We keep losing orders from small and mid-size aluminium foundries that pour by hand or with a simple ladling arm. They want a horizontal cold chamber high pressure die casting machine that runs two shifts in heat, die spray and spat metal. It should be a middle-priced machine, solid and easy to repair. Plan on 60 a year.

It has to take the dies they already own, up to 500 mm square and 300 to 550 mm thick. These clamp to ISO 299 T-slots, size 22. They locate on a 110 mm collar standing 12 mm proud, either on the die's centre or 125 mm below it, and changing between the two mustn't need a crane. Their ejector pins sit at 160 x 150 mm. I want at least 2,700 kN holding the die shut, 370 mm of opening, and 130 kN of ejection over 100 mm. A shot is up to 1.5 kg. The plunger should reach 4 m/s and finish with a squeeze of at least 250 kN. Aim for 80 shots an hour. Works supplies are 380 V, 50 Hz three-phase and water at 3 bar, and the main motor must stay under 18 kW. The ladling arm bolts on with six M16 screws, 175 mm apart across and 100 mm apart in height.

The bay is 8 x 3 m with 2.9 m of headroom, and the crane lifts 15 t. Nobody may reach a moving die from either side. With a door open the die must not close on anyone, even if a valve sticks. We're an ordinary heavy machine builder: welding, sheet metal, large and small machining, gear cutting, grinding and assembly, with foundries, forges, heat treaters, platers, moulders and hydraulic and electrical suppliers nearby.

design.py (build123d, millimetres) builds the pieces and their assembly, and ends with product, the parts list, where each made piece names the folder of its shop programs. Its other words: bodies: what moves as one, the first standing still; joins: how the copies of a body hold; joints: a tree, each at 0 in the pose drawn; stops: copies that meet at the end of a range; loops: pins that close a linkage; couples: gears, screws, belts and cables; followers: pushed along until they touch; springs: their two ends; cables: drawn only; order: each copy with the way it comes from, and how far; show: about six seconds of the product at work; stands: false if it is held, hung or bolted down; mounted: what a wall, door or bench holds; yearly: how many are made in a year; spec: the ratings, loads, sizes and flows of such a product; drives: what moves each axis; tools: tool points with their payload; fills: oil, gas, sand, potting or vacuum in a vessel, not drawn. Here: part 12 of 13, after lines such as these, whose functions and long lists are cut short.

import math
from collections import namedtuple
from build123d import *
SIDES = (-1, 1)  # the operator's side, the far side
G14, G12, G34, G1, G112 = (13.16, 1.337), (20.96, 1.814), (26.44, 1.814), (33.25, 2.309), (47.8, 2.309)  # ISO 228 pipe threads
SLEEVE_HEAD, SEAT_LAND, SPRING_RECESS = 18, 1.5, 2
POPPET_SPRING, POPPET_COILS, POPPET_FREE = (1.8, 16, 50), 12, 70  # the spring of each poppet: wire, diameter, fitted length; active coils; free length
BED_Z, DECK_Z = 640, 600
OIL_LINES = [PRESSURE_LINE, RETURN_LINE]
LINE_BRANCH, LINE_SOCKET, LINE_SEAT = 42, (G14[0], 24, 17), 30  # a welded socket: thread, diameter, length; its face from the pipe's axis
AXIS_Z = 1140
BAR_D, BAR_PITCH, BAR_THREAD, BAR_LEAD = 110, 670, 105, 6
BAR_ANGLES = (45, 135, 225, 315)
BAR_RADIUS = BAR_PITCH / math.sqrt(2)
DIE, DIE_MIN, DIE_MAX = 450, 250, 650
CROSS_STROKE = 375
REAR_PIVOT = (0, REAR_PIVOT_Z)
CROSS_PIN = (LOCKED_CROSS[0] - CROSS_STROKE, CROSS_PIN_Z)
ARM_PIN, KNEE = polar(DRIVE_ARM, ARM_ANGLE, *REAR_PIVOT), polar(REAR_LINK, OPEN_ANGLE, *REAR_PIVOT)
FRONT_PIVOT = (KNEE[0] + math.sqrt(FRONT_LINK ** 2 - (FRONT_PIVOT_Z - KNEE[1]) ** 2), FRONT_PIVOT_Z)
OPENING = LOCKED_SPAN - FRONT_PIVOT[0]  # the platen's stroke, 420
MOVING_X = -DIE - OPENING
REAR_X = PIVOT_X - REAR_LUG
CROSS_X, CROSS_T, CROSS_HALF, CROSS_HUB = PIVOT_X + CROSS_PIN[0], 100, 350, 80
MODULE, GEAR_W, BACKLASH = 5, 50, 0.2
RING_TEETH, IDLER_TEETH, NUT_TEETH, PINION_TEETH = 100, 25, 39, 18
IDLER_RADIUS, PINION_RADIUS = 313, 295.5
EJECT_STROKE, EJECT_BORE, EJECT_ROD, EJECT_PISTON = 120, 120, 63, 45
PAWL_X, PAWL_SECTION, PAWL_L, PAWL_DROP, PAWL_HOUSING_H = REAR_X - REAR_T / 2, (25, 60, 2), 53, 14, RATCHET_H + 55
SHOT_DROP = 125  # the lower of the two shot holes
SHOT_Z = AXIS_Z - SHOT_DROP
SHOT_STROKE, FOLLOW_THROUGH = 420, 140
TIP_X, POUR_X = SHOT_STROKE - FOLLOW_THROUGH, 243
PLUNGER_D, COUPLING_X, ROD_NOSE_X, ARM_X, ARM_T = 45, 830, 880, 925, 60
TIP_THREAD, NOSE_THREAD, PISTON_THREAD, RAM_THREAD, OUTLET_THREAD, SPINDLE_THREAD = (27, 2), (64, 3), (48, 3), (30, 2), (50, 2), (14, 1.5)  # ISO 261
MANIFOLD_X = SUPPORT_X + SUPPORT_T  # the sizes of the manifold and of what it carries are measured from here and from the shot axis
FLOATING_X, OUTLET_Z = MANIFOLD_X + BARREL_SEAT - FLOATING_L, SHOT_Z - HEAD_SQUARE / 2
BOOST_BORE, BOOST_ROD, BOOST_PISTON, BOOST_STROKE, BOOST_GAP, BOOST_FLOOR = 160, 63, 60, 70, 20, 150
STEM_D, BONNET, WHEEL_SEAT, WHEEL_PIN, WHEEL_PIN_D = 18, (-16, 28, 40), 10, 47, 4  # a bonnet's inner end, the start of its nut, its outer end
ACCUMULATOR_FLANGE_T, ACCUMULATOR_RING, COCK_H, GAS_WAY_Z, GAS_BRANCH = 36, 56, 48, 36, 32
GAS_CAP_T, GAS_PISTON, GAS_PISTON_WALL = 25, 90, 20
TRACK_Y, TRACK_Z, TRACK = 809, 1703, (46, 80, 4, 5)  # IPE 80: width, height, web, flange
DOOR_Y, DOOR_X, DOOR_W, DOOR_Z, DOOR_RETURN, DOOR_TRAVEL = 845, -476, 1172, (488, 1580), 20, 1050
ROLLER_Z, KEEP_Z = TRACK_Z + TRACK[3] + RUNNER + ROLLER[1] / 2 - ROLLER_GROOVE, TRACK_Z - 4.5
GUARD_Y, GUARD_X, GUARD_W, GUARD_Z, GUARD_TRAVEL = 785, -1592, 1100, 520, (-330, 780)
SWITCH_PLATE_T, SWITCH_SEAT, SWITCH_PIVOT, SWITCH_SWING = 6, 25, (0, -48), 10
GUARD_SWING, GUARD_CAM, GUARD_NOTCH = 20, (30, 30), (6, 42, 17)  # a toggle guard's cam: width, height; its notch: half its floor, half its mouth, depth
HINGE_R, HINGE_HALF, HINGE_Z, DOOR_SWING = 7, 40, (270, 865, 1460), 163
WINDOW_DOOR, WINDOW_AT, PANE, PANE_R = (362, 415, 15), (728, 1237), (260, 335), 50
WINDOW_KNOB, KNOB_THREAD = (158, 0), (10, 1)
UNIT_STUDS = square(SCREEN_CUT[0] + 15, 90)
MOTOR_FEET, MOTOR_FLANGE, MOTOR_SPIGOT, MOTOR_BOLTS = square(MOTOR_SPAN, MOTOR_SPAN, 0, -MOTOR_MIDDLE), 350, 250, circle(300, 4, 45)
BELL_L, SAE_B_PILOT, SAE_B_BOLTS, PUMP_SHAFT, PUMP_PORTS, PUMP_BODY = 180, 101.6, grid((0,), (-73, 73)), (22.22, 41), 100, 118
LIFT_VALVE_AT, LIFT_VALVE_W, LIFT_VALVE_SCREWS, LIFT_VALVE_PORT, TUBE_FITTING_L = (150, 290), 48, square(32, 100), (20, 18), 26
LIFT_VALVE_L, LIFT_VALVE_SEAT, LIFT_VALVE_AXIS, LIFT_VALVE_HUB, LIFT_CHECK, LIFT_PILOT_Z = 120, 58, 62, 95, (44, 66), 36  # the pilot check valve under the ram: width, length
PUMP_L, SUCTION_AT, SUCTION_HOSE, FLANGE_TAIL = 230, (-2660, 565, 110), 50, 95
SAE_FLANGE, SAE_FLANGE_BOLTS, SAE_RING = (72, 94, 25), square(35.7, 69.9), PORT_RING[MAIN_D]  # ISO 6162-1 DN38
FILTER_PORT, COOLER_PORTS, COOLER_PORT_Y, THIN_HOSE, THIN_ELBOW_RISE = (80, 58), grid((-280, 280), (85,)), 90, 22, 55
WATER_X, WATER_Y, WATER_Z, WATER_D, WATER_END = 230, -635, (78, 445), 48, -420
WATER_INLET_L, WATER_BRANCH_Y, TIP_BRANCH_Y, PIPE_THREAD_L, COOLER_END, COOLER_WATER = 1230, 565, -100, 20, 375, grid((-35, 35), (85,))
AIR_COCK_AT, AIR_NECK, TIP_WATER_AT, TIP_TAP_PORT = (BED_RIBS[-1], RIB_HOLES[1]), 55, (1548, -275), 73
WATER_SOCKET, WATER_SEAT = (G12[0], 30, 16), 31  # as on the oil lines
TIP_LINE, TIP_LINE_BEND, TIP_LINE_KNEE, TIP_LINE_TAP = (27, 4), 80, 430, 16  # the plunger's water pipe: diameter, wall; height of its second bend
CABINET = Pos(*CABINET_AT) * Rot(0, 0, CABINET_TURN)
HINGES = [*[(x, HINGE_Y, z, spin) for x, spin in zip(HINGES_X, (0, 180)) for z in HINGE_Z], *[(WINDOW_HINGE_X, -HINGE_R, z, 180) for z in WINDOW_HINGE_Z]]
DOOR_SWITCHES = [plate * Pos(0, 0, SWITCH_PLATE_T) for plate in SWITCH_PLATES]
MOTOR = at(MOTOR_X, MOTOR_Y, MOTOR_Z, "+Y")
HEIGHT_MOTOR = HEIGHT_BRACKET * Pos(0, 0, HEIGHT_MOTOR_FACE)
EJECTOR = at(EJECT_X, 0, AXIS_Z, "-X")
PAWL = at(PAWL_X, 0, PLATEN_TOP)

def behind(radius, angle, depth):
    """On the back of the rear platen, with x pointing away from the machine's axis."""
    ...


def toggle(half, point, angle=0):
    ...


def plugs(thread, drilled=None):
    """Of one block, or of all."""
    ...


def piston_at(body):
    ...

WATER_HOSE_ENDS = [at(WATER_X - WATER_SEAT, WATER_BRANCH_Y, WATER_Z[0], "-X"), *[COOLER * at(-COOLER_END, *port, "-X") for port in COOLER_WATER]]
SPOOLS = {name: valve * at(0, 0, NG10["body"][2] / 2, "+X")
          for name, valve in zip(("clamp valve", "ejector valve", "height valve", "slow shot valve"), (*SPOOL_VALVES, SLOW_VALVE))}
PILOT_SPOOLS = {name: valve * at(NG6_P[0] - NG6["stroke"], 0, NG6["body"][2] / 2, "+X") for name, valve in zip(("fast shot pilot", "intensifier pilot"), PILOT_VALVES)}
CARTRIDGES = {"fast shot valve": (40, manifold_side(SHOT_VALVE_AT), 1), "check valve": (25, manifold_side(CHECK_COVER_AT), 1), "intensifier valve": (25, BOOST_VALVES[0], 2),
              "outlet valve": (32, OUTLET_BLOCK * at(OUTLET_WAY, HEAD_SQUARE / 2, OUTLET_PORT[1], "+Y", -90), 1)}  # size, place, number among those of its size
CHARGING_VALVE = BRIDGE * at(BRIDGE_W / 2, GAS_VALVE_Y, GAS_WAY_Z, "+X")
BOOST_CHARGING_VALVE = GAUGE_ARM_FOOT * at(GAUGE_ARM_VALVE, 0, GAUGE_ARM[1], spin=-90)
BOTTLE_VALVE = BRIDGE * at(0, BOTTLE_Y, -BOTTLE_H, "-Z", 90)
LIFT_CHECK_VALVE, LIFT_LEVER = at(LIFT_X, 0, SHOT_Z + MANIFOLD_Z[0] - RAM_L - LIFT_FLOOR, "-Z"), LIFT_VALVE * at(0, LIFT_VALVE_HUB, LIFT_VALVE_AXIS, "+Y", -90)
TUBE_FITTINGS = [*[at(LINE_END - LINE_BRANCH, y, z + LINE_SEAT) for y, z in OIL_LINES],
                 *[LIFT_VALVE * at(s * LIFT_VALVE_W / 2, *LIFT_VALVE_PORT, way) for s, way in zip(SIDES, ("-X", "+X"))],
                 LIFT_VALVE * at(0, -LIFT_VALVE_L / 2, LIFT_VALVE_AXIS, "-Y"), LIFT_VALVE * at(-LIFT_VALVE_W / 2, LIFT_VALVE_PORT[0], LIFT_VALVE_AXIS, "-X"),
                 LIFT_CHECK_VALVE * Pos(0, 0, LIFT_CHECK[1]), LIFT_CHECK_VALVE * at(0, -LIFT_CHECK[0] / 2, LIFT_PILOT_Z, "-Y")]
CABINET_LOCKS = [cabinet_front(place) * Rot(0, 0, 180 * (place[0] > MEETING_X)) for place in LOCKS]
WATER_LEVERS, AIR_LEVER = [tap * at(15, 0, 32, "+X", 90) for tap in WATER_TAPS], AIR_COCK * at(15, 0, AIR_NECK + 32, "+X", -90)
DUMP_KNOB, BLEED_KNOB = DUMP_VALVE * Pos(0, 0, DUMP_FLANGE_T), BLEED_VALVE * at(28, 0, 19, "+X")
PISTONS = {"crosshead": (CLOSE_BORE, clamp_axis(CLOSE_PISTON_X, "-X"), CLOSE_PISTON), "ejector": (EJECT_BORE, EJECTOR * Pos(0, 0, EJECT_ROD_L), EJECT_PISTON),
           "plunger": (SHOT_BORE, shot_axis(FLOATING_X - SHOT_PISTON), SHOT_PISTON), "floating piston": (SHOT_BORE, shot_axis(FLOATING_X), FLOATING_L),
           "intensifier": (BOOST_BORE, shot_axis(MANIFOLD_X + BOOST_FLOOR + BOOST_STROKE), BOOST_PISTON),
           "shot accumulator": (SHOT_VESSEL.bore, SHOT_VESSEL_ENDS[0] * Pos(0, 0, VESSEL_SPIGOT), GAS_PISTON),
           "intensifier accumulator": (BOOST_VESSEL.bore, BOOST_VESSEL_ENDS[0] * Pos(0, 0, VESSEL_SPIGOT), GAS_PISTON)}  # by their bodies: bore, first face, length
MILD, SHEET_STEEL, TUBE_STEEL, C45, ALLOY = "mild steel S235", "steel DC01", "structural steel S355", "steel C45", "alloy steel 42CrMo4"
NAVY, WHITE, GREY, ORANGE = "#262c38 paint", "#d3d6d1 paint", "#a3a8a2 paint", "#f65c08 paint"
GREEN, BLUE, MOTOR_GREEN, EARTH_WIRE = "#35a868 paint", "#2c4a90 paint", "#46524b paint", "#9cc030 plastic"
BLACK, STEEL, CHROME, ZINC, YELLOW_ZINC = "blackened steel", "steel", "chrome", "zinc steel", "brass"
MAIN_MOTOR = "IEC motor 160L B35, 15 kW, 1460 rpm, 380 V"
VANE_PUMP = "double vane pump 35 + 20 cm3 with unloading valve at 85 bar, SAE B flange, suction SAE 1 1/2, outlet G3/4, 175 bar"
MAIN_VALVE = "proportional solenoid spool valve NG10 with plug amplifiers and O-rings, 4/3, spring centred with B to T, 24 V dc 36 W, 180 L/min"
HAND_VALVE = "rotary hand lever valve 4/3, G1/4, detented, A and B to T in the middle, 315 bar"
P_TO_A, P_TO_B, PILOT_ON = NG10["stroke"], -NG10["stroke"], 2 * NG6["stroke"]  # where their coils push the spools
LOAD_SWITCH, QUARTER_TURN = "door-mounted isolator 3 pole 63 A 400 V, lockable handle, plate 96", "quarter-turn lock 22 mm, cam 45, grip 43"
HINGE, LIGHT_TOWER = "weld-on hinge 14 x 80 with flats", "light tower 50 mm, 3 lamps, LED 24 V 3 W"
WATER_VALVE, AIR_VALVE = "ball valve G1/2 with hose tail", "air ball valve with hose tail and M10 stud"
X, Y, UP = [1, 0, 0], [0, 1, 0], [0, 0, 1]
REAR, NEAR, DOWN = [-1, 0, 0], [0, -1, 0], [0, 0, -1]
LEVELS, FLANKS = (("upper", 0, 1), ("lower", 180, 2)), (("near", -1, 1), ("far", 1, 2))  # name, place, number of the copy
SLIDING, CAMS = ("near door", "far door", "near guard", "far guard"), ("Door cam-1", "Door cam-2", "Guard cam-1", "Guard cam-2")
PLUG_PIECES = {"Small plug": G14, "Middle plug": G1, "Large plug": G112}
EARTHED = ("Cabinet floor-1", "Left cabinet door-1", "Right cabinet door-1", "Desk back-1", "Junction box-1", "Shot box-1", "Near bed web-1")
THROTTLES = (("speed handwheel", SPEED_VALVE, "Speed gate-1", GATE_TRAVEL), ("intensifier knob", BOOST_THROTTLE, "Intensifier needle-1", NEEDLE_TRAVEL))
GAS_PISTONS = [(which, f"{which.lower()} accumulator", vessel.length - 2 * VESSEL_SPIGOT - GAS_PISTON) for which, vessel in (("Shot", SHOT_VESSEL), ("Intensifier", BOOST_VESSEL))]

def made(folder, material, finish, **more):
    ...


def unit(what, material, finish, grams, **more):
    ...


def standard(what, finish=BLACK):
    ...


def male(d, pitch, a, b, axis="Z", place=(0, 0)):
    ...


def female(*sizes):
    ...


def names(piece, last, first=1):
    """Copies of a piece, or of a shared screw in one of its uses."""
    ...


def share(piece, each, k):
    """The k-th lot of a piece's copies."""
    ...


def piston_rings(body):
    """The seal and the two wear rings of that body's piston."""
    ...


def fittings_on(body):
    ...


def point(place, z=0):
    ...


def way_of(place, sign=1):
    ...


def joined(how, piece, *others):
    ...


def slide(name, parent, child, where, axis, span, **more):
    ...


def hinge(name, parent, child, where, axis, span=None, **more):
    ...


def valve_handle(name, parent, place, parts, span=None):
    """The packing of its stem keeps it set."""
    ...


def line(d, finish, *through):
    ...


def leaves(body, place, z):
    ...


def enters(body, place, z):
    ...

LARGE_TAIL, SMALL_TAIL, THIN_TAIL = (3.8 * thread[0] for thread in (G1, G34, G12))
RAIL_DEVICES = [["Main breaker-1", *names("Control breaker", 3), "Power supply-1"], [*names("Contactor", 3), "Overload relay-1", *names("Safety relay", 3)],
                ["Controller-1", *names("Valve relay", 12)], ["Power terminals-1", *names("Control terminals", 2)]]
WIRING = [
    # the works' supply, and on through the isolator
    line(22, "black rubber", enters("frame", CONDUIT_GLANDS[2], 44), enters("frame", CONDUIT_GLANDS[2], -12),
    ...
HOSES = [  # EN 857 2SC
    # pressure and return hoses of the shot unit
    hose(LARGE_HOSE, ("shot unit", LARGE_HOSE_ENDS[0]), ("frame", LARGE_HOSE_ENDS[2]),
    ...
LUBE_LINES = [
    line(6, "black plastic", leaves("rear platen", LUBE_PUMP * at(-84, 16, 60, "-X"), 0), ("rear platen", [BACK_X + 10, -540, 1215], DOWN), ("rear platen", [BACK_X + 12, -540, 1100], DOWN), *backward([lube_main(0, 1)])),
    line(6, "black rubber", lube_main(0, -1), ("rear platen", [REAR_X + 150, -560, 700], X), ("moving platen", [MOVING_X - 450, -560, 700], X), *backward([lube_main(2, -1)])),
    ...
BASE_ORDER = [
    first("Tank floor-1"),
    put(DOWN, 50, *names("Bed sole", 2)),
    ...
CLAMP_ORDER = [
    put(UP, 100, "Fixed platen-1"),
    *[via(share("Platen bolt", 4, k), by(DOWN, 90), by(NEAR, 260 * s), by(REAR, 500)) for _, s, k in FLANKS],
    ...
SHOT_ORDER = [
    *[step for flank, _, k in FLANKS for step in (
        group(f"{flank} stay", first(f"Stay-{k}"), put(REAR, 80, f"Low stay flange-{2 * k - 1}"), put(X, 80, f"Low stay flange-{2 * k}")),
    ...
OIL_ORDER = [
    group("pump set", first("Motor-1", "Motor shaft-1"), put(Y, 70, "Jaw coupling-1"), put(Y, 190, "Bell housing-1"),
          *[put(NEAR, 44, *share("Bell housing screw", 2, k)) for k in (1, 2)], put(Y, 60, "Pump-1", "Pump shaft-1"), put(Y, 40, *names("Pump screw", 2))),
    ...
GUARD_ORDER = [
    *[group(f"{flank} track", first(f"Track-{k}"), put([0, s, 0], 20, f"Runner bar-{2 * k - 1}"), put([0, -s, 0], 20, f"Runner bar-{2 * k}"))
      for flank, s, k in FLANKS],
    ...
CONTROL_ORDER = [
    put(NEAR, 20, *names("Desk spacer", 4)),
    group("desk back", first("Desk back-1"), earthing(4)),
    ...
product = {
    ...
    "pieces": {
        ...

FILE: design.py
        "Right cabinet door": made("right_cabinet_door", SHEET_STEEL, WHITE),
        "Left door seal": unit("closed-cell foam strip 20 x 25.5, self-adhesive, 3.5 m", "foam", "black rubber", 230),
        "Right door seal": unit("closed-cell foam strip 20 x 25.5, self-adhesive, 3.8 m", "foam", "black rubber", 250),
        "Window door": made("window_door", SHEET_STEEL, WHITE),
        "Window rubber": unit("glazing rubber ring for a cut-out 260 x 335", "rubber EPDM", "black rubber", 130),
        "Window knob": unit("magnetic catch 15 N, screw-in M10x1, with knob 14", "steel", CHROME, 22, threads=[male(*KNOB_THREAD, 0, -WINDOW_DOOR[2])]),
        "Window pane": made("window_pane", "acrylic", "clear"),
        "Hinge pin half": unit(HINGE, "mild steel", "dark grey paint", 45),
        "Hinge socket half": unit(HINGE, "mild steel", "dark grey paint", 30),
        "Isolator handle": unit(LOAD_SWITCH, "PA6", "black plastic", 180, threads=[male(22, 1.5, 0, -16)]),
        "Isolator": unit(LOAD_SWITCH, "PA6", "light grey plastic", 380, threads=[female(22, 1.5, -8, -19)]),
        "Swing handle": unit("cabinet handle 28 x 120 with fold-out grip", "zinc", "dark grey paint", 200, threads=[male(22, 1.5, 0, -16)]),
        "Cabinet lock": unit(QUARTER_TURN, "zinc", CHROME, 45, threads=[male(22, 1.5, 0, -16)]),
        "Lock tongue": unit(QUARTER_TURN, "steel", CHROME, 140),
        "Touch screen": unit("touch panel 7 inch, cut-out 197 x 141, studs M4, 24 V", "ABS", "#cfe9e6 plastic", 900,
            threads=[*[male(4, 0.7, -10, 0, "Z", p) for p in UNIT_STUDS]]),
        "Keypad": unit("membrane key panel, cut-out 197 x 111, studs M4, 24 V", "ABS", "grey plastic", 500,
            threads=[*[male(4, 0.7, -10, 0, "Z", p) for p in UNIT_STUDS]]),
        "Screen nut": standard("ISO4032 M4", ZINC),
        "Cabinet fan": unit("filter fan 120, cut-out 92, 24 V 4 W", "ABS", "black plastic", 350),
        "Cabinet vent": unit("outlet filter 120, cut-out 92", "ABS", "black plastic", 100),
        "Service port": unit("RJ45 service port 86 x 86 with flap, M20x1.5", "ABS", "white plastic", 120, threads=[male(20, 1.5, 0, -8)]),
        "Eye bolt": unit("lifting eye bolt DIN 580 M12", "steel", ZINC, 180, threads=[male(12, 1.75, 0, -20.5)]),
        "Tower foot": unit(LIGHT_TOWER, "aluminium", "light grey plastic", 200),
        "Tower green lamp": unit(LIGHT_TOWER, "PC", "green plastic", 60),
        "Tower amber lamp": unit(LIGHT_TOWER, "PC", "orange plastic", 60),
        "Tower red lamp": unit(LIGHT_TOWER, "PC", "red plastic", 60),
        "Plate boss": made("plate_boss", MILD, WHITE),
        "Gear plate": made("gear_plate", "galvanised steel DX51D", ZINC),
        "Din rail": unit("top hat rail EN 60715 35 x 7.5, 760 long", "steel", ZINC, 260),
        "Wire duct": unit("slotted wiring duct 40 x 60, 760 long", "PVC", "grey plastic", 220),
        "Main breaker": unit("main switch and breaker 3 pole 63 A, 400 V", "PA6", "light grey plastic", 900),
        "Control breaker": unit("circuit breaker 2 pole 10 A, 400 V", "PA6", "light grey plastic", 240),
        "Power supply": unit("rail power supply 400 V to 24 V dc, 20 A", "aluminium", "aluminium", 1500),
        "Contactor": unit("contactor 25 A, coil 24 V dc", "PA6", "dark grey plastic", 450),
        "Overload relay": unit("motor overload relay 14 to 20 A", "PA6", "dark grey plastic", 200),
        "Safety relay": unit("safety relay 24 V, 2 channels", "PA6", "yellow plastic", 200),
        "Controller": unit("PLC 14 in, 10 out, 2 analogue out, with four modules of 16 in and 16 out, 24 V", "PA6", "#4a5560 plastic", 1660),
        "Valve relay": unit("interface relay 24 V, 6 A", "PA6", "#3f74b8 plastic", 70),
        "Power terminals": unit("terminal strip 10 x 10 mm2, with earth", "PA6", "light grey plastic", 250),
        "Control terminals": unit("terminal strip 48 x 2.5 mm2", "PA6", "light grey plastic", 400),
        # oil
        "Motor": unit(MAIN_MOTOR, "cast iron", MOTOR_GREEN, 100050),
        "Motor shaft": unit(MAIN_MOTOR, "steel C45", STEEL, 39000),
        "Jaw coupling": unit("flexible jaw coupling size 42 with PU spider, bores 42 and 22.22", "cast iron", STEEL, 3850),
        "Bell housing": unit("bell housing IEC 160 B5 to SAE B, 180 long", "aluminium", "aluminium", 6500,
            threads=[*[female(16, 2, 0, 24, "Z", p) for p in MOTOR_BOLTS], *[female(12, 1.75, BELL_L, BELL_L - 20, "Z", p) for p in SAE_B_BOLTS]]),
        "Pump": unit(VANE_PUMP, "cast iron", "dark grey paint", 21000,
            threads=[female(*G34, PUMP_BODY / 2, PUMP_BODY / 2 - 20, "X", (0, PUMP_PORTS)),
                     *[female(12, 1.75, PUMP_L, PUMP_L - 30, "Z", place) for place in SAE_FLANGE_BOLTS]]),
        "Pump shaft": unit(VANE_PUMP, "steel", STEEL, 196),
        "Valve block": made("valve_block", C45, BLACK),
        "Valve block gasket": made("valve_block_gasket", "rubber NBR", "black rubber"),
        "Spool valve": unit(MAIN_VALVE, "cast iron", "dark grey paint", 5040),
        "Valve spool": unit(MAIN_VALVE, "steel", STEEL, 60),
        "Relief valve": unit("proportional relief valve NG10 with plug amplifier, 140 bar, 24 V dc 36 W", "cast iron", "dark grey paint", 3900),
        "Port plug": unit("screw plug G1/2 with seal", "steel", ZINC, 40, threads=[male(*G12, 0, -12)]),
        "Return filter": unit("tank-top return filter 180 L/min, 10 micron", "aluminium", "aluminium", 3200,
            threads=[female(*G34, FILTER_PORT[0], FILTER_PORT[0] - 18, "Y", (0, FILTER_PORT[1]))]),
        "Breather": unit("filler breather G1, 10 micron", "steel", CHROME, 250, threads=[male(*G1, 0, -12)]),
        "Oil switch": unit("oil level and temperature switch G1, stem 330, opens at 60 C, 24 V", "brass", "brass", 380, threads=[male(*G1, 0, -12)]),
        "Small gauge": unit("pressure gauge 63 mm, glycerine filled, 250 bar, G1/4 below", "stainless steel", "stainless steel", 230, threads=[male(*G14, 0, -11)]),
        "Level gauge": unit("oil level gauge 127, M12, with thermometer", "aluminium", "aluminium", 250),
        "Banjo bolt": unit("hollow banjo bolt M12 x 40", "steel", ZINC, 40, threads=[male(12, 1.75, -16, -40)]),
        "Oil cooler": unit("shell and tube oil cooler 100 L/min, water cooled", "steel", "grey paint", 24000,
            threads=[*[female(*G34, COOLER_PORT_Y, COOLER_PORT_Y - 18, "Y", p) for p in COOLER_PORTS],
                     *[female(*G12, -COOLER_END, 16 - COOLER_END, "X", p) for p in COOLER_WATER]]),
        "Large hose end": unit("swaged hose end DN25 with adapter G1", "steel", YELLOW_ZINC, 650, threads=[male(*G1, 0, -16)]),
        "Hose elbow": unit("swaged hose end DN19 with swivel elbow G3/4, phosphated", "steel", BLACK, 650, threads=[male(*G34, 0, -13)]),
        "Thin hose elbow": unit("swaged hose end DN12 with swivel elbow G1/2", "steel", ZINC, 280, threads=[male(*G12, 0, -10)]),
        "Tube fitting": unit("cutting ring fitting ISO 8434-1 L10, G1/4", "steel", NAVY, 40, threads=[male(*G14, 0, -7)]),
        "Small hose end": unit("swaged hose end DN19 with adapter G3/4, phosphated", "steel", BLACK, 350, threads=[male(*G34, 0, -13)]),
        "Thin hose end": unit("swaged hose end DN12 with adapter G1/2", "steel", ZINC, 170, threads=[male(*G12, 0, -10)]),
        "Lift check valve": unit("pilot operated check valve G1/2, with restrictor 2 L/min, 315 bar", "steel", WHITE, 850,
            threads=[male(*G12, 0, -12), female(*G14, LIFT_CHECK[1], LIFT_CHECK[1] - 13), female(*G14, -LIFT_CHECK[0] / 2, 13 - LIFT_CHECK[0] / 2, "Y", (0, LIFT_PILOT_Z))]),
        "Lift valve lever": unit(HAND_VALVE, "steel", BLACK, 90),
        "Lift valve": unit(HAND_VALVE, "cast iron", "light grey paint", 2600,
            threads=[female(*G14, s * LIFT_VALVE_W / 2, s * 12, "X", LIFT_VALVE_PORT) for s in SIDES]
            + [female(*G14, -LIFT_VALVE_W / 2, -12, "X", (LIFT_VALVE_PORT[0], LIFT_VALVE_AXIS)), female(*G14, -LIFT_VALVE_L / 2, 12 - LIFT_VALVE_L / 2, "Y", (0, LIFT_VALVE_AXIS))]),
        # water and air
        "Water inlet": made("water_inlet", MILD, GREEN, threads=[male(*G112, WATER_INLET_L, WATER_INLET_L - PIPE_THREAD_L)]),
        "Tip water line": made("tip_water_line", MILD, NAVY, threads=[female(*G12, DECK_Z, DECK_Z - TIP_LINE_TAP, "Z", TIP_WATER_AT)]),
        "Water riser": made("water_riser", MILD, GREEN),
        "Water socket": unit("weld-in socket G1/2, 30 x 16", "mild steel", GREEN, 45, threads=[female(*G12, WATER_SOCKET[2], 0)]),
        "Line socket": unit("weld-in socket G1/4, 24 x 17, 315 bar", "mild steel", NAVY, 42, threads=[female(*G14, LINE_SOCKET[2], 0)]),
        "Water header": made("water_header", MILD, GREEN),
        "Water elbow": unit("socket weld elbow DN40", "mild steel", GREEN, 600),
        "Water cap": unit("socket weld cap DN40", "mild steel", GREEN, 240),
        "Pipe bracket": made("pipe_bracket", MILD, WHITE),
        "Water valve": unit(WATER_VALVE, "brass", "nickel", 200, threads=[male(*G12, 4, -8)]),
        "Water valve lever": unit(WATER_VALVE, "aluminium", BLUE, 25),
        "Tip water valve": unit("water flow regulator G1/2, outlet G1/4", "steel", ZINC, 1200, threads=[male(*G12, 0, -12), female(*G14, 25, 12, "Y", (0, TIP_TAP_PORT))]),
        "Air cock": unit(AIR_VALVE, "brass", "brass", 300, threads=[male(10, 1.5, 4, -8)]),
        "Air cock lever": unit(AIR_VALVE, "steel", "#e0a020 plastic", 40),
        # screws and nuts with several uses
        "Cap screw M4x10": standard("ISO4762 M4x10", ZINC),
        "Cap screw M5x12": standard("ISO4762 M5x12", ZINC),
        "Cap screw M6x12": standard("ISO4762 M6x12"),
        "Cap screw M6x70": standard("ISO4762 M6x70"),
        "Cap screw M8x16": standard("ISO4762 M8x16", ZINC),
        "Cap screw M10x30": standard("ISO4762 M10x30"),
        "Cap screw M10x55": standard("ISO4762 M10x55"),
        "Cap screw M12x30": standard("ISO4762 M12x30"),
        "Cap screw M12x50": standard("ISO4762 M12x50"),
        "Cap screw M12x90": standard("ISO4762 M12x90"),
        "Cap screw M16x40": standard("ISO4762 M16x40"),
        "Cap screw M16x60": standard("ISO4762 M16x60"),
        "Cap screw M16x100": standard("ISO4762 M16x100"),
        "Cap screw M16x120": standard("ISO4762 M16x120", WHITE),
        "Nut M12": standard("ISO4032 M12", ZINC),
    },
    "bodies": {
        "frame": ["Fixed platen-1"],
        "moving platen": ["Moving platen-1", *names("Taper shoe", 2), *names("Jack plate", 4), *names("Jack plate screw", 8), *names("Jack screw", 4), *names("Nut M12", 10, 7),
            *names("Guide bush", 8), *names("Toggle bush", 12, 9),
            *names("Ejector pillar", 4), *names("Pillar nut", 4), "Ejector head-1", "Ejector barrel-1", *names("Ejector screw", 4), "Ratchet bar-1",
            *names("Ratchet screw", 3), "Rod seal-2", "Rod wiper-2", "Barrel face seal-1", *names("Thin hose end", 2), *names("Bar wiper", 8),
            *names("Lube distributor", 4, 3), *names("Distributor screw", 8, 5), *fittings_on("moving platen"), "Ejector switch rail-1", *share("Bracket screw", 2, 2),
            *share("Proximity switch", 2, 2), *share("Lock nut", 2, 2), *share("Way wiper", 4, 1)],
        "rear platen": ["Rear platen-1", *names("Shoe", 2), *names("Shoe screw", 4), *names("Toggle pin", 2), *names("Pin keeper", 2),
            *names("Keeper screw", 4), *names("Crosshead guide", 2), "Closing head-1", *names("Closing head screw", 8), "Closing barrel-1", "Closing cap-1",
            *names("Closing stay", 4), *names("Closing stay nut", 4), *names("Nut cage", 4), *names("Cage screw", 12), *names("Idler pin", 4),
            "Height motor bracket-1", *names("Height bracket screw", 2), "Height motor-1", *names("Height motor screw", 2), "Pawl housing-1",
            *names("Pawl housing screw", 4), "Pawl solenoid-1", *names("Solenoid screw", 2), "Lube pump-1", *names("Lube pump screw", 2), "Rod seal-1",
            "Rod wiper-1", *names("Spigot seal 120", 2), *names("Hose elbow", 3, 2), *names("Thin hose elbow", 6, 5), *names("Lube distributor", 2),
            *names("Distributor screw", 4), *fittings_on("rear platen"), *names("Grease nipple", 4), "Clamp switch rail-1", "Switch bracket-1", *names("Bracket screw", 2),
            *share("Bracket screw", 2, 3), *names("Proximity switch", 2), *names("Lock nut", 2), "Tooth counter-1", "Grommet-12", "Sensor box-1", *names("Distributor screw", 10, 9),
            "Cushion valve-1", *names("Wear ring 63", 2), "Gear guard-1", *names("Gear guard screw", 4), *share("Way wiper", 4, 2),
            "Ratchet slide-1", *names("Ratchet slide screw", 2), *names("Ratchet cover", 2), *names("Ratchet cover screw", 4),
            "Near rear panel-1", "Far rear panel-1", *names("Rear panel screw", 8), "Grommet-9", "Large grommet-2"],
        "upper rear link": ["Rear link-1", "Toggle bush-1", "Toggle bush-2", "Toggle bush-5", "Toggle bush-6", *names("Small bush", 2)],
        "lower rear link": ["Rear link-2", "Toggle bush-3", "Toggle bush-4", "Toggle bush-7", "Toggle bush-8", *names("Small bush", 4, 3)],
        "upper front link": ["Front link-1", "Toggle pin-3", "Toggle pin-5", "Pin keeper-3", "Pin keeper-5", *share("Keeper screw", 2, 3),
            *share("Keeper screw", 2, 5), *fittings_on("upper front link")],
        "lower front link": ["Front link-2", "Toggle pin-4", "Toggle pin-6", "Pin keeper-4", "Pin keeper-6", *share("Keeper screw", 2, 4),
            *share("Keeper screw", 2, 6), *fittings_on("lower front link")],
        "upper drive link": ["Drive link-1", "Small pin-1", "Small pin-3", "Pin set screw-1", "Pin set screw-3", "Nut M12-11", "Nut M12-13", *fittings_on("upper drive link")],
        "lower drive link": ["Drive link-2", "Small pin-2", "Small pin-4", "Pin set screw-2", "Pin set screw-4", "Nut M12-12", "Nut M12-14", *fittings_on("lower drive link")],
        "crosshead": ["Crosshead-1", *names("Small bush", 8, 5), *names("Crosshead bush", 2), "Closing rod-1", "Rod nut-1", "Closing piston-1", *piston_rings("crosshead"),
            "Piston set screw-1", "Large seal-6", *fittings_on("crosshead")],
        "nut 1": ["Gear nut-1"],
        "nut 2": ["Gear nut-2"],
        "nut 3": ["Gear nut-3"],
        "nut 4": ["Gear nut-4"],
        "ring gear": ["Ring gear-1", "Ring gear bush-1"],
        "idler 1": ["Idler-1", "Idler bush-1"],
        "idler 2": ["Idler-2", "Idler bush-2"],
        "idler 3": ["Idler-3", "Idler bush-3"],
        "idler 4": ["Idler-4", "Idler bush-4"],
        "pinion": ["Pinion-1", "Height motor shaft-1"],
        "ejector": ["Ejector plate-1", *names("Ejector bush", 4), *names("Ejector pin", 4), "Ejector rod-1", "Rod nut-2", "Ejector piston-1", *piston_rings("ejector"),
            "Piston set screw-2", "Large seal-7"],
        "pawl": ["Pawl-1", "Pawl solenoid core-1"],
        "plunger": ["Plunger tip-1", "Tip seal-1", "Plunger rod-1", "Water tube-1", *names("Tube fitting", 10, 9), "Plunger coupling-1", "Switch arm-1", "Switch rod-1",
            "Switch rod nut-1", "Shot rod-1", "Shot piston-1", *piston_rings("plunger"), "Piston set screw-3", "Main seal-4"],
        "shot unit": ["Lift ram-1", "Outlet pipe-1", "Shot manifold-1", "Shot barrel-1", "Clamp plate-1", *names("Clamp bolt", 4), "Barrel ring-1",
            *names("Barrel ring screw", 12), "Shot head-1", "Shot gland-1", *names("Gland screw", 6), "Outlet block-1", *names("Outlet screw", 4),
            "Switch guide-1", *names("Switch guide screw", 2), "Stroke cover-1", *names("Stroke cover screw", 2), "End cover-1", *names("End cover screw", 8),
            "Intensifier manifold-1", *names("Intensifier manifold screw", 4), "Rod seal-5", "Shot rod seal-1", "Shot rod wiper-1",
            *names("Barrel face seal", 3, 2), "Gland seal-1", *names("Spigot seal 160", 3), *names("Spigot seal 120", 4, 3), "Shot accumulator-1", "Intensifier accumulator-1",
            *names("Accumulator screw", 12), "Nitrogen bottle-1", "Gas bridge-1", *names("Bridge screw", 8), "Charging valve-1", "Bottle valve-1",
            "Strap channel-1", "Bottle saddle-1", "Accumulator saddle-1", "Bottle strap-1", "Accumulator strap-1", *names("Nut M12", 6, 3), "Gauge arm-1",
            *names("Gauge cock", 2), "Shot gauge-1", "Small gauge-1", *names("Fast shot valve screw", 4), *names("Pilot seal", 5),
            *names("Cartridge valve screw", 8), "Reducing valve-1", *names("Reducing valve screw", 4), *names("Pilot valve", 2), *names("Pilot valve screw", 8),
            "Dump valve-1", "Bleed valve-1", "Pressure switch-1", *names("Throttle bonnet", 2), "Emergency stop-3", "White button-2",
            "Black button-2", *names("Device nut", 47, 45), "Box hanger-1", *names("Box screw", 4, 3), "Shot box-1", "Shot box lid-1", "Shot box seal-1",
            *names("Panel screw", 4), "Cable gland-3", "Cable gland nut-3", "Multiple gland-3", "Conduit nut-6", "Box terminals-7", *names("Box terminal screw", 14, 13), "Port plug-2",
            *names("Large hose end", 2), "Small hose end-6", "Hose elbow-1", "Spool valve-4", *names("Spool valve screw", 20, 17), "Safety valve-1",
            *names("Outlet valve screw", 4), *[plug for piece, thread in PLUG_PIECES.items() for plug in names(piece, len(plugs(thread)) - len(plugs(thread, "valve block")))], *names("Small seal", 7),
            *names("Middle seal", 8), *names("Large seal", 3), "Large seal-5", *names("Main seal", 3), "Shot switch rail-1", *share("Bracket screw", 2, 6),
            *names("Proximity switch", 9, 7), *names("Lock nut", 11, 7), "Earth stud-6", "Wear ring 63-3", *names("Wear ring 70", 2),
            *[f"Valve {piece} {size}-{k}" for size, _, k in CARTRIDGES.values() for piece in ("cover", "sleeve")], *names("Gauge arm screw", 2),
            "Shot oil cap-1", "Shot gas cap-1", "Intensifier oil cap-1", "Intensifier gas cap-1", "Charging valve-2", "Vent filter-1", *names("Dump valve screw", 4), "Large seal-8"],
        "floating piston": ["Floating piston-1", *piston_rings("floating piston")],
        "intensifier": ["Intensifier piston-1", "Floating piston tie-1", *piston_rings("intensifier")],
        "shot accumulator": ["Shot gas piston-1", *piston_rings("shot accumulator")],
        "intensifier accumulator": ["Intensifier gas piston-1", *piston_rings("intensifier accumulator")],
        **{name: [f"Poppet {size}-{k}", f"Poppet spring-{n}"] for n, (name, (size, _, k)) in enumerate(CARTRIDGES.items(), 1)},
        **{name: [f"Valve spool-{k}"] for k, name in enumerate(SPOOLS, 1)},

        **{name: [f"Pilot spool-{k}"] for k, name in enumerate(PILOT_SPOOLS, 1)},
        "charging wheel": ["Charging valve wheel-1"],
        "intensifier charging wheel": ["Charging valve wheel-2"],
        "bottle wheel": ["Bottle valve wheel-1"],
        "dump knob": ["Dump knob-1"],
        "bleed knob": ["Bleed knob-1"],
        "speed handwheel": ["Speed handwheel-1", "Speed gate-1", "Wheel pin-1"],
        "intensifier knob": ["Intensifier knob-1", "Intensifier needle-1", "Wheel pin-2"],
        "near door": ["Near door-1", "Interlock key-1", "Door head-1", *share("Door stiffener", 2, 1), "Door cam-1", *names("Hanger", 2), *names("Roller", 2),
            *names("Keep screw", 2), "Door handle-1", *names("Handle screw", 2)],
        "far door": ["Far door-1", "Interlock key-2", "Door head-2", *share("Door stiffener", 2, 2), "Door cam-2", *names("Hanger", 4, 3), *names("Roller", 4, 3),
            *names("Keep screw", 4, 3), "Door handle-2", *names("Handle screw", 4, 3)],
        "near guard": ["Guard cam-1", "Guard keel-1", "Near toggle guard-1", *names("Hanger", 6, 5), *names("Roller", 6, 5),
            *names("Keep screw", 6, 5), "Guard handle-1", *names("Handle screw", 6, 5)],
        "far guard": ["Guard cam-2", "Guard keel-2", "Far toggle guard-1", *names("Hanger", 8, 7), *names("Roller", 8, 7),
            *names("Keep screw", 8, 7), "Guard handle-2", *names("Handle screw", 8, 7)],
        "near door switch": ["Door switch lever-1"],
        "far door switch": ["Door switch lever-2"],
        "near guard switch": ["Door switch lever-3"],
        "far guard switch": ["Door switch lever-4"],
        "right cabinet door": ["Green button-2", "Red button-3", "Emergency stop-2", *names("Device nut", 57, 52), "Right cabinet door-1",
            *names("Hinge pin half", 8, 7), *names("Hinge socket half", 6, 4), "Swing handle-2", *names("Cabinet lock", 4, 3), "Touch screen-1", "Keypad-1",
            *names("Screen nut", 8), "Right door seal-1", "Earth stud-3"],
        "left cabinet door": [*names("Device nut", 51, 48), "Left cabinet door-1", *names("Hinge socket half", 3), "Isolator handle-1", "Swing handle-1",
            *names("Cabinet lock", 2), "Isolator-1", "Left door seal-1", "Earth stud-2"],
        **{f"lock {k}": [f"Lock tongue-{k}"] for k in (1, 2, 3, 4)},
        "window door": ["Window door-1", "Window rubber-1", "Window knob-1", "Window pane-1", *names("Hinge socket half", 8, 7)],
        "pump rotor": ["Motor shaft-1", "Jaw coupling-1", "Pump shaft-1"],
        "water lever 1": ["Water valve lever-1"],
        "water lever 2": ["Water valve lever-2"],
        "water lever 3": ["Water valve lever-3"],
        "air lever": ["Air cock lever-1"],
        "lift lever": ["Lift valve lever-1"],
    },
    "joins": [
        # base and tank: MAG fillet welds
        *joined("weld", "Near bed web-1", "Bed sole-1", "Bed flange-1", "Bed band-1", *names("Bed rib", 4), "Tapped rib-1", "Door guide-1", "Water inlet-1", "Pipe bracket-1"),
        *joined("weld", "Far bed web-1", "Bed sole-2", "Bed flange-2", "Bed band-2", *names("Bed rib", 7, 5), *names("Tapped rib", 3, 2), "Door guide-2", "Water inlet-1",
                "Hatch frame-1"),
        *[join for web in ("Near bed web-1", "Far bed web-1")
          for join in joined("weld", web, "Rear wall-1", "Step wall-1", "Tank wall-1", "Tank baffle-1", "Tank floor-1", "Tank lid-1", "Pit floor-1")],
        *joined("weld", "Rear wall-1", "Tank floor-1", "Tank lid-1", "Motor shelf-1"),
        ["Suction pipe-1", "Far bed web-1", "weld"],
        *joined("weld", "Bed flange-1", *names("Cable duct", 2)),
        *joined("weld", "Tank wall-1", "Tank floor-1", "Tank lid-1", "Pressure line-1", "Return line-1", "Outlet line-1"),
        *joined("weld", "Motor shelf-1", *names("Motor rail", 2)),
        *[join for k in (1, 2) for join in joined("weld", f"Nose web-{k}", "Step wall-1", "Nose sole-1", "Nose wall-1", "Nose end-1", f"Nose band-{k}", f"Pad rib-{k}",
                                                  *share("Nose rib", 3, k))],
        *joined("weld", "Deck-1", *names("Nose band", 2), "Step wall-1", "Support seat-1", *names("Platen stop", 2), "Outlet line-1", "Tip water line-1"),
        *joined("weld", "Nose wall-1", "Pressure line-1", "Return line-1"),
        *joined("weld", "Water elbow-1", "Water inlet-1", "Water riser-1"),
        *joined("weld", "Water elbow-2", "Water header-1", "Water riser-1"),
        *joined("weld", "Water header-1", "Water cap-1", "Pipe bracket-1"),
        *joined("weld", "Water riser-1", *names("Water socket", 3)), *joined("weld", "Water inlet-1", "Water socket-4", "Tip water line-1"),
        ["Line socket-1", "Pressure line-1", "weld"], ["Line socket-2", "Return line-1", "weld"],
        # bushes
        *joined("press", "Moving platen-1", *names("Guide bush", 8), *names("Toggle bush", 12, 9)),
        *[join for k in (1, 2) for join in joined("press", f"Rear link-{k}", *share("Toggle bush", 2, k), *share("Toggle bush", 2, k + 2), *share("Small bush", 2, k))],
        *joined("press", "Crosshead-1", *names("Crosshead bush", 2), *names("Small bush", 8, 5)),
        *joined("press", "Ring gear-1", "Ring gear bush-1"),
        *[[f"Idler bush-{k}", f"Idler-{k}", "press"] for k in range(1, 5)],
        *joined("press", "Ejector plate-1", *names("Ejector bush", 4)),
        ["Water tube-1", "Plunger rod-1", "press"],
        *[join for k in range(1, 5) for join in joined("press", f"Tie bar-{k}", *share("Bar dowel", 2, k))],
        *joined("press", "Wheel pin-1", "Speed gate-1", "Speed handwheel-1"),
        *joined("press", "Wheel pin-2", "Intensifier needle-1", "Intensifier knob-1"),
        # wear rings and way wipers
        *[join for body, piston in zip(PISTONS, ("Closing", "Ejector", "Shot", "Floating", "Intensifier", "Shot gas", "Intensifier gas"))
          for join in joined("snap", f"{piston} piston-1", *piston_rings(body)[1:])],
        *joined("snap", "Closing head-1", *names("Wear ring 63", 2)), ["Wear ring 63-3", "Shot manifold-1", "snap"], *joined("snap", "Shot gland-1", *names("Wear ring 70", 2)),
        *[join for k, shoe in enumerate(names("Taper shoe", 2) + names("Shoe", 2), 1) for join in joined("glue", shoe, *share("Way wiper", 2, k))],
        # hubs that are pressed on over their keys
        ["Height motor shaft-1", "Pinion-1", "press"], ["Motor shaft-1", "Jaw coupling-1", "press"], ["Pump shaft-1", "Jaw coupling-1", "press"],
        # guards and brackets: MAG and TIG welds
        *joined("weld", "Strap channel-1", "Bottle saddle-1", "Accumulator saddle-1"),
        *joined("weld", *names("Ratchet cover", 2)),
        *[join for flank, _, k in FLANKS for join in (
            *joined("weld", f"Front post-{k}", f"Post foot-{k}", f"Rail arm-{k}", f"Gusset-{k}", f"Splash plate-{k}"),
            *joined("weld", f"Rear post-{k}", "Rear cross tube-1", f"Gusset-{k + 2}"),
            *joined("press", f"Rail arm-{k}", *share("Tube cap", 2, k)),
            *joined("weld", f"Track-{k}", f"Rear post-{k}", f"Rail arm-{k}", *share("Runner bar", 2, k)),
            *joined("weld", f"{flank.title()} door-1", f"Door head-{k}", f"Interlock key-{k}", *share("Door stiffener", 2, k)),
            *joined("weld", f"Door head-{k}", f"Door cam-{k}", *share("Hanger", 2, k)),
            *joined("weld", f"Bed band-{k}", f"Guard guide-{k}"),
            *joined("weld", f"{flank.title()} toggle guard-1", f"Guard cam-{k}", f"Guard keel-{k}", *share("Hanger", 2, k + 2)))],
        # boxes and cabinet: TIG welds
        ["Desk back-1", "Desk-1", "weld"], ["Box hanger-1", "Shot box-1", "weld"],
        ["Near end panel-1", "Desk-1", "weld"], ["Grommet-9", "Near rear panel-1", "snap"], ["Grommet-12", "Gear guard-1", "snap"], ["Large grommet-2", "Far rear panel-1", "snap"],
        *joined("weld", "Cabinet shell-1", "Cabinet floor-1", "Cabinet roof-1", *names("Plate boss", 4)),
        ["Cabinet sill-1", "Cabinet floor-1", "weld"], ["Cabinet sill-2", "Cabinet roof-1", "weld"],
        *[[piece, f"Earth stud-{k}", "weld"] for k, piece in enumerate(EARTHED, 1)],
        *[["Cabinet shell-1", half, "weld"] for half in names("Hinge pin half", 6)],
        *joined("weld", "Left cabinet door-1", *share("Hinge socket half", 3, 1)),
        *joined("weld", "Right cabinet door-1", *share("Hinge socket half", 3, 2), *names("Hinge pin half", 8, 7)),
        *joined("weld", "Window door-1", *names("Hinge socket half", 8, 7)),
        *joined("glue", "Window rubber-1", "Window door-1", "Window pane-1"),
        *joined("snap", "Cabinet shell-1", "Cabinet fan-1", "Cabinet vent-1"),
        *[[f"{hand} door seal-1", f"{hand} cabinet door-1", "glue"] for hand in ("Left", "Right")],
        *[[f"{box} box seal-1", f"{box} box lid-1", "glue"] for box in ("Shot", "Junction")],
        ["Large grommet-1", "Cabinet floor-1", "snap"],
        *[join for flank, _, k in FLANKS for join in (*joined("snap", f"{flank.title()} rail cover-1", f"Grommet-{k}", f"Grommet-{k + 2}", f"Grommet-{k + 9}"),
                                                      *joined("snap", f"Rear post-{k}", *share("Grommet", 2, k + 2)))],
        *[join for k, devices in enumerate(RAIL_DEVICES, 1) for join in joined("snap", f"Din rail-{k}", *devices)],
    ],
    "joints": [
        slide("die height", "frame", "rear platen", [REAR_X, 0, AXIS_Z], REAR, (DIE_MIN - DIE, DIE_MAX - DIE)),
        slide("clamp", "rear platen", "crosshead", [CROSS_X, 0, AXIS_Z], X, (0, CROSS_STROKE)),
        slide("platen", "rear platen", "moving platen", [MOVING_X, 0, AXIS_Z], X, (0, OPENING)),
        *[joint for level, half, _ in LEVELS for joint in (
            hinge(f"{level} rear pivot", "rear platen", f"{level} rear link", point(toggle(half, REAR_PIVOT)), Y),
            hinge(f"{level} knee", f"{level} rear link", f"{level} front link", point(toggle(half, KNEE)), Y),
            hinge(f"{level} cross pin", "crosshead", f"{level} drive link", point(toggle(half, CROSS_PIN)), Y))],
        *[hinge(f"nut {k}", "rear platen", f"nut {k}", point(behind(BAR_RADIUS, a, GEAR_W / 2)), X) for k, a in enumerate(BAR_ANGLES, 1)],
        *[hinge(f"idler {k}", "rear platen", f"idler {k}", point(behind(IDLER_RADIUS, a, GEAR_W / 2)), X) for k, a in enumerate(BAR_ANGLES, 1)],
        hinge("ring gear", "rear platen", "ring gear", point(behind(0, 0, GEAR_W / 2)), X),
        hinge("pinion", "rear platen", "pinion", point(HEIGHT_MOTOR), X),
        slide("ejector", "moving platen", "ejector", point(EJECTOR), X, (0, EJECT_STROKE)),
        slide("safety pawl", "rear platen", "pawl", point(PAWL, PAWL_HOUSING_H), DOWN, (0, PAWL_DROP)),
        # set at one end or the other, with the clamp bolts slack, the plunger rod off, and the sleeve and the plug changed over
        slide("shot height", "frame", "shot unit", [MANIFOLD_X, 0, SHOT_Z], UP, (0, SHOT_DROP)),
        slide("shot", "shot unit", "plunger", [ARM_X, 0, SHOT_Z], REAR, (0, SHOT_STROKE)),
        slide("intensifier", "shot unit", "intensifier", [MANIFOLD_X + BOOST_FLOOR, 0, SHOT_Z], REAR, (0, BOOST_STROKE), after={"shot": 300}),
        slide("floating piston", "shot unit", "floating piston", [FLOATING_X, 0, SHOT_Z], REAR, (0, BOOST_STROKE - BOOST_GAP), holds_by="load"),
        *[slide(name, "shot unit", name, point(piston_at(name), GAS_PISTON / 2), UP, (0, travel), holds_by="load") for _, name, travel in GAS_PISTONS],
        *[slide(name, "shot unit", name, point(place, -SLEEVE_HEAD), way_of(place), (0, size / 4), holds_by="load") for name, (size, place, _) in CARTRIDGES.items()],
        *[slide(name, "shot unit" if "shot" in name else "frame", name, point(place), way_of(place), (P_TO_B, P_TO_A)) for name, place in SPOOLS.items()],
        *[slide(name, "shot unit", name, point(place), way_of(place), (0, PILOT_ON)) for name, place in PILOT_SPOOLS.items()],
        *[{**hinge(name, "shot unit", name, point(place, BONNET[1]), way_of(place), (0, 360 * travel / SPINDLE_THREAD[1])), "type": "screw", "pitch": SPINDLE_THREAD[1]}
          for name, place, _, travel in THROTTLES],
        *[valve_handle(name, "shot unit", place, parts) for name, place, *parts in (
            ("charging wheel", CHARGING_VALVE, "Charging valve-1", "Charging valve wheel-1"), ("bottle wheel", BOTTLE_VALVE, "Bottle valve-1", "Bottle valve wheel-1"),
            ("intensifier charging wheel", BOOST_CHARGING_VALVE, "Charging valve-2", "Charging valve wheel-2"),
            ("dump knob", DUMP_KNOB, "Dump valve-1", "Dump knob-1"), ("bleed knob", BLEED_KNOB, "Bleed valve-1", "Bleed knob-1"))],
        *[valve_handle(f"water lever {k}", "frame", lever, [f"Water valve-{k}", f"Water valve lever-{k}"], (-90, 0)) for k, lever in enumerate(WATER_LEVERS, 1)],
        valve_handle("air lever", "frame", AIR_LEVER, ["Air cock-1", "Air cock lever-1"], (-90, 0)),
        valve_handle("lift lever", "frame", LIFT_LEVER, ["Lift valve-1", "Lift valve lever-1"], (-30, 30)),
        hinge("pump", "frame", "pump rotor", point(MOTOR), Y),
        *[slide(f"{flank} door", "frame", f"{flank} door", [DOOR_X, s * TRACK_Y, ROLLER_Z], REAR, (0, DOOR_TRAVEL)) for flank, s, _ in FLANKS],
        *[slide(f"{flank} guard", "frame", f"{flank} guard", [GUARD_X, s * TRACK_Y, ROLLER_Z], X, GUARD_TRAVEL) for flank, s, _ in FLANKS],
        *[hinge(f"{door} switch", "frame", f"{door} switch", point(switch * Pos(*SWITCH_PIVOT), 20), way_of(switch), (0, GUARD_SWING + 2) if "guard" in door else (-SWITCH_SWING, 0))
          for door, switch in zip(SLIDING, DOOR_SWITCHES)],
        hinge("left cabinet door", "frame", "left cabinet door", point(CABINET * Pos(*HINGES[1][:3])), DOWN, (0, DOOR_SWING), after={"lock 1": 90, "lock 2": 90}),
        hinge("right cabinet door", "frame", "right cabinet door", point(CABINET * Pos(*HINGES[4][:3])), UP, (0, DOOR_SWING), after={"lock 3": 90, "lock 4": 90}),
        *[valve_handle(f"lock {k}", "left cabinet door" if k < 3 else "right cabinet door", lock, [f"Cabinet lock-{k}", f"Lock tongue-{k}"], (0, 90))
          for k, lock in enumerate(CABINET_LOCKS, 1)],
        hinge("window door", "right cabinet door", "window door", point(CABINET * Pos(*HINGES[6][:3])), UP, (0, DOOR_SWING), lifts_off=True),  # the magnet in its knob holds it shut
    ],
    "loops": [loop for level, half, _ in LEVELS for loop in (
        {"between": [f"{level} drive link", f"{level} rear link"], "at": point(toggle(half, ARM_PIN)), "axis": Y},
        {"between": [f"{level} front link", "moving platen"], "at": point(toggle(half, FRONT_PIVOT)), "axis": Y})],
    "couples": [
        *[{"follows": f"nut {k}", "drive": "die height", "ratio": -360 / BAR_LEAD, "between": [f"Gear nut-{k}", f"Tie bar-{bar}"]} for k, bar in enumerate((2, 4, 3, 1), 1)],
        *[{"follows": f"idler {k}", "drive": f"nut {k}", "ratio": -NUT_TEETH / IDLER_TEETH, "between": [f"Idler-{k}", f"Gear nut-{k}"]} for k in (1, 2, 3, 4)],
        {"follows": "ring gear", "drive": "idler 1", "ratio": -IDLER_TEETH / RING_TEETH, "between": ["Ring gear-1", "Idler-1"]},
        {"follows": "pinion", "drive": "ring gear", "ratio": -RING_TEETH / PINION_TEETH, "between": ["Pinion-1", "Ring gear-1"]},
        *[{"follows": f"idler {k}", "drive": "ring gear", "ratio": -RING_TEETH / IDLER_TEETH, "between": [f"Idler-{k}", "Ring gear-1"]} for k in (2, 3, 4)],
    ],
    "followers": [{"joint": "floating piston", "between": ["Floating piston-1", "Intensifier piston-1"], "toward": -1},  # the oil that it squeezes holds it on the cone
                  *[{"joint": f"{door} switch", "between": [f"Door switch lever-{k}", cam], "toward": -1} for k, (door, cam) in enumerate(zip(SLIDING, CAMS), 1)]],
    "springs": [{"copy": f"Poppet spring-{k}", "from": [name, point(place, SPRING_RECESS - POPPET_SPRING[2])], "to": ["shot unit", point(place, SPRING_RECESS)]}
                for k, (name, (_, place, _)) in enumerate(CARTRIDGES.items(), 1)],
    "stops": [
        {"joint": "die height", "at": DIE_MAX - DIE, "between": ["Rear platen-1", "Way stop-1"]},
        {"joint": "die height", "at": DIE_MIN - DIE, "between": ["Rear platen-1", "Way stop-3"]},
        {"joint": "clamp", "at": 0, "between": ["Closing piston-1", "Closing cap-1"]},
        {"joint": "clamp", "at": CROSS_STROKE, "between": ["Closing piston-1", "Closing head-1"]},
        {"joint": "ejector", "at": 0, "between": ["Ejector piston-1", "Ejector barrel-1"]},
        {"joint": "ejector", "at": EJECT_STROKE, "between": ["Ejector piston-1", "Ejector head-1"]},
        {"joint": "shot", "at": SHOT_STROKE, "between": ["Shot piston-1", "Shot head-1"]},
        {"joint": "intensifier", "at": 0, "between": ["Intensifier piston-1", "End cover-1"]},
        {"joint": "intensifier", "at": BOOST_STROKE, "between": ["Intensifier piston-1", "Shot manifold-1"]},
        {"joint": "shot height", "at": 0, "between": ["Lift ram-1", "Lift cylinder-1"]},
        *[{"joint": name, "at": end, "between": [f"{which} gas piston-1", f"{which} {cap} cap-1"]} for which, name, travel in GAS_PISTONS for end, cap in ((0, "oil"), (travel, "gas"))],
        *[{"joint": name, "at": end, "between": [f"Poppet {size}-{k}", f"Valve {piece} {size}-{k}"]} for name, (size, _, k) in CARTRIDGES.items()
          for end, piece in ((0, "sleeve"), (size / 4, "cover"))],
        *[{"joint": name, "at": end, "between": [f"Valve spool-{k}", f"Spool valve-{k}"]} for k, name in enumerate(SPOOLS, 1) for end in (P_TO_B, P_TO_A)],
        *[{"joint": name, "at": end, "between": [f"Pilot spool-{k}", f"Pilot valve-{k}"]} for k, name in enumerate(PILOT_SPOOLS, 1) for end in (0, PILOT_ON)],
        *[{"joint": name, "at": end, "between": [piece, f"Throttle bonnet-{k}"]} for k, (name, _, spindle, travel) in enumerate(THROTTLES, 1)
          for end, piece in ((0, f"{name.capitalize()}-1"), (360 * travel / SPINDLE_THREAD[1], spindle))],
        *[{"joint": f"{flank} {what}", "at": end, "between": [f"Roller-{2 * k + roller}", f"Track stop-{4 * k + stop}"]} for flank, _, k in FLANKS
          for what, end, roller, stop in (("door", DOOR_TRAVEL, -1, -3), ("door", 0, 0, -2), ("guard", GUARD_TRAVEL[0], 3, -1), ("guard", GUARD_TRAVEL[1], 4, 0))],
    ],
    # Forces at 140 bar; speeds from the pump's 80 L/min, those of the die height and the shot height from their restrictors, those of the shot from its accumulators.
    # The shot's peak is the intensifier's push and the feed pressure behind the floating piston together. The pump gives 80 L/min to 85 bar (13.4 kW)
    # and 51 L/min to 140 bar (14.3 kW); between moves the relief valve unloads it through the cooler and the filter.
    "drives": [
        {"joint": "clamp", "by": ["Closing barrel-1", "Closing piston-1"], "rated": 158000, "peak": 158000, "speed": 115, "brake": False},
        {"joint": "die height", "by": ["Height motor-1", "Height motor shaft-1"], "rated": 45000, "peak": 45000, "speed": 3.5, "brake": False},
        {"joint": "ejector", "by": ["Ejector barrel-1", "Ejector piston-1"], "rated": 150000, "peak": 158000, "speed": 115, "brake": False},
        {"joint": "shot", "by": ["Shot barrel-1", "Shot piston-1"], "rated": 133000, "peak": 310000, "speed": 5000, "brake": False},
        {"joint": "intensifier", "by": ["Shot manifold-1", "Intensifier piston-1"], "rated": 281000, "peak": 281000, "speed": 1000, "brake": False},
        {"joint": "shot height", "by": ["Lift cylinder-1", "Lift ram-1"], "rated": 43000, "peak": 43000, "speed": 10, "brake": True},  # the pilot check valve holds it until the four clamp bolts are tight
        {"joint": "safety pawl", "by": ["Pawl solenoid-1", "Pawl solenoid core-1"], "rated": 15, "peak": 40, "speed": 150, "brake": False},
        {"joint": "pump", "by": ["Motor-1", "Motor shaft-1"], "rated": 98, "peak": 220, "speed": 8760, "brake": False},
        *[{"joint": name, "by": [f"Spool valve-{k}", f"Valve spool-{k}"], "rated": 120, "peak": 170, "speed": 70, "brake": False} for k, name in enumerate(SPOOLS, 1)],
        *[{"joint": name, "by": [f"Pilot valve-{k}", f"Pilot spool-{k}"], "rated": 60, "peak": 90, "speed": 150, "brake": False} for k, name in enumerate(PILOT_SPOOLS, 1)],
    ],
    "tools": [{"on": "Moving platen-1", "at": [MOVING_X, 0, AXIS_Z], "payload_kg": 1000},  # the moving half of the die
              {"on": "Plunger tip-1", "at": [TIP_X, 0, SHOT_Z], "payload_kg": 3.5}],
    "stands": False,  # it is anchored to the floor
    "fills": [{"in": "Tank floor-1", "of": "mineral oil", "litres": 650}],  # the tank holds 750 L
    "mounted": [*names("Bed sole", 2), "Nose sole-1", "Cabinet shell-1", "Cabinet floor-1"],
    # Supplies: 3 x 380 V 50 Hz, 63 A from the works through the isolator to the main breaker; 24 V dc, 20 A from the power supply; oil at 140 bar, 80 L/min from the pump;
    # nitrogen at 100 bar, and at 90 in the intensifier's accumulator; cooling water at 3 bar from the works.
    # Motor, 15 kW 30 A: star-delta contactors and overload relay, floor conduit, junction box, motor cable.
    # Clamp, ejector, height and relief valves, 24 V 1.5 A each: valve relays, floor conduit, junction box, valve cable; an analogue output sets the relief valve.
    # Lubricator and pawl solenoid, 24 V 1 A each: valve relays, junction box, the loop to the rear platen.
    # Proximity switches, 24 V 10 mA each, on the controller's inputs: clamp open and locked, ejector back and out and the tooth counter by the sensor box
    # and its loop to the junction box; the two die height limits and the oil switch across the bed to the junction box.
    # Slow shot, pilot and safety valves, pressure switch, the plunger's three switches and the shot box's buttons: controller, junction box, shot cable, shot box.
    # Earth: from the power terminals to studs on the cabinet and its doors, and by a core of each cable to studs in the three boxes and on the base.
    # Buttons and lamps of the operator's box: controller, junction box, desk cable. Analogue outputs set the spool valves' flow.
    # The three emergency stops, the guards and the two palm buttons each have a safety relay with two channels, which cuts the contactors or the valves' 24 V: the spools
    # centre, the relief valve unloads the pump and the pawl drops. A door's channels are its locking interlock (NC, forced open by the key; 24 V 0.25 A, by the
    # operator's box) and its roller switch (NO); a toggle guard's are the two NC of its roller switch, which its cam forces open.
    # Fan, screen and light tower: 24 V within the cabinet.
    "cables": [
        *HOSES,
        # lift valve: from the pressure line, to the return line, to the cylinder, to the pilot of its check valve
        *[line(10, NAVY, leaves("frame", TUBE_FITTINGS[k], TUBE_FITTING_L), ("frame", [*point(TUBE_FITTINGS[k])[:2], point(TUBE_FITTINGS[k + 2])[2] - 40], UP),
               ("frame", [point(TUBE_FITTINGS[k])[0], OIL_LINES[k][0] - 40 * s, point(TUBE_FITTINGS[k + 2])[2]], [0, -s, 0]), enters("frame", TUBE_FITTINGS[k + 2], TUBE_FITTING_L))
          for k, s in enumerate(SIDES)],
        line(10, WHITE, leaves("frame", TUBE_FITTINGS[6], TUBE_FITTING_L), ("frame", [1838, 0, 470], DOWN), ("frame", [1802, 0, 385], DOWN), ("frame", [1802, 0, 200], DOWN),
             ("frame", [1790, 75, 140], Y), enters("frame", TUBE_FITTINGS[4], TUBE_FITTING_L)),
        line(10, WHITE, leaves("frame", TUBE_FITTINGS[7], TUBE_FITTING_L), ("frame", [1830, 85, 510], DOWN), ("frame", [1780, 60, 360], DOWN), enters("frame", TUBE_FITTINGS[5], TUBE_FITTING_L)),
        # nitrogen lines
        line(8, WHITE, ("shot unit", point(CHARGING_VALVE * Pos(0, -50, GAS_BRANCH)), DOWN), ("shot unit", point(CHARGING_VALVE * Pos(0, -1000, GAS_BRANCH)), DOWN),
             ("shot unit", point(BOTTLE_VALVE * Pos(0, -26, GAS_BRANCH)), REAR)),
        # cooling water for the oil; the hoses to the plunger's unions and to the die belong to the tooling
        line(THIN_HOSE, "black rubber", leaves("frame", WATER_HOSE_ENDS[0], THIN_TAIL), ("frame", [-750, WATER_BRANCH_Y, WATER_Z[0]], REAR),
             enters("frame", WATER_HOSE_ENDS[1], THIN_TAIL)),
        *LUBE_LINES,
        *WIRING,
    ],
    "order": BASE_ORDER + CLAMP_ORDER + SHOT_ORDER + OIL_ORDER + GUARD_ORDER + CONTROL_ORDER,
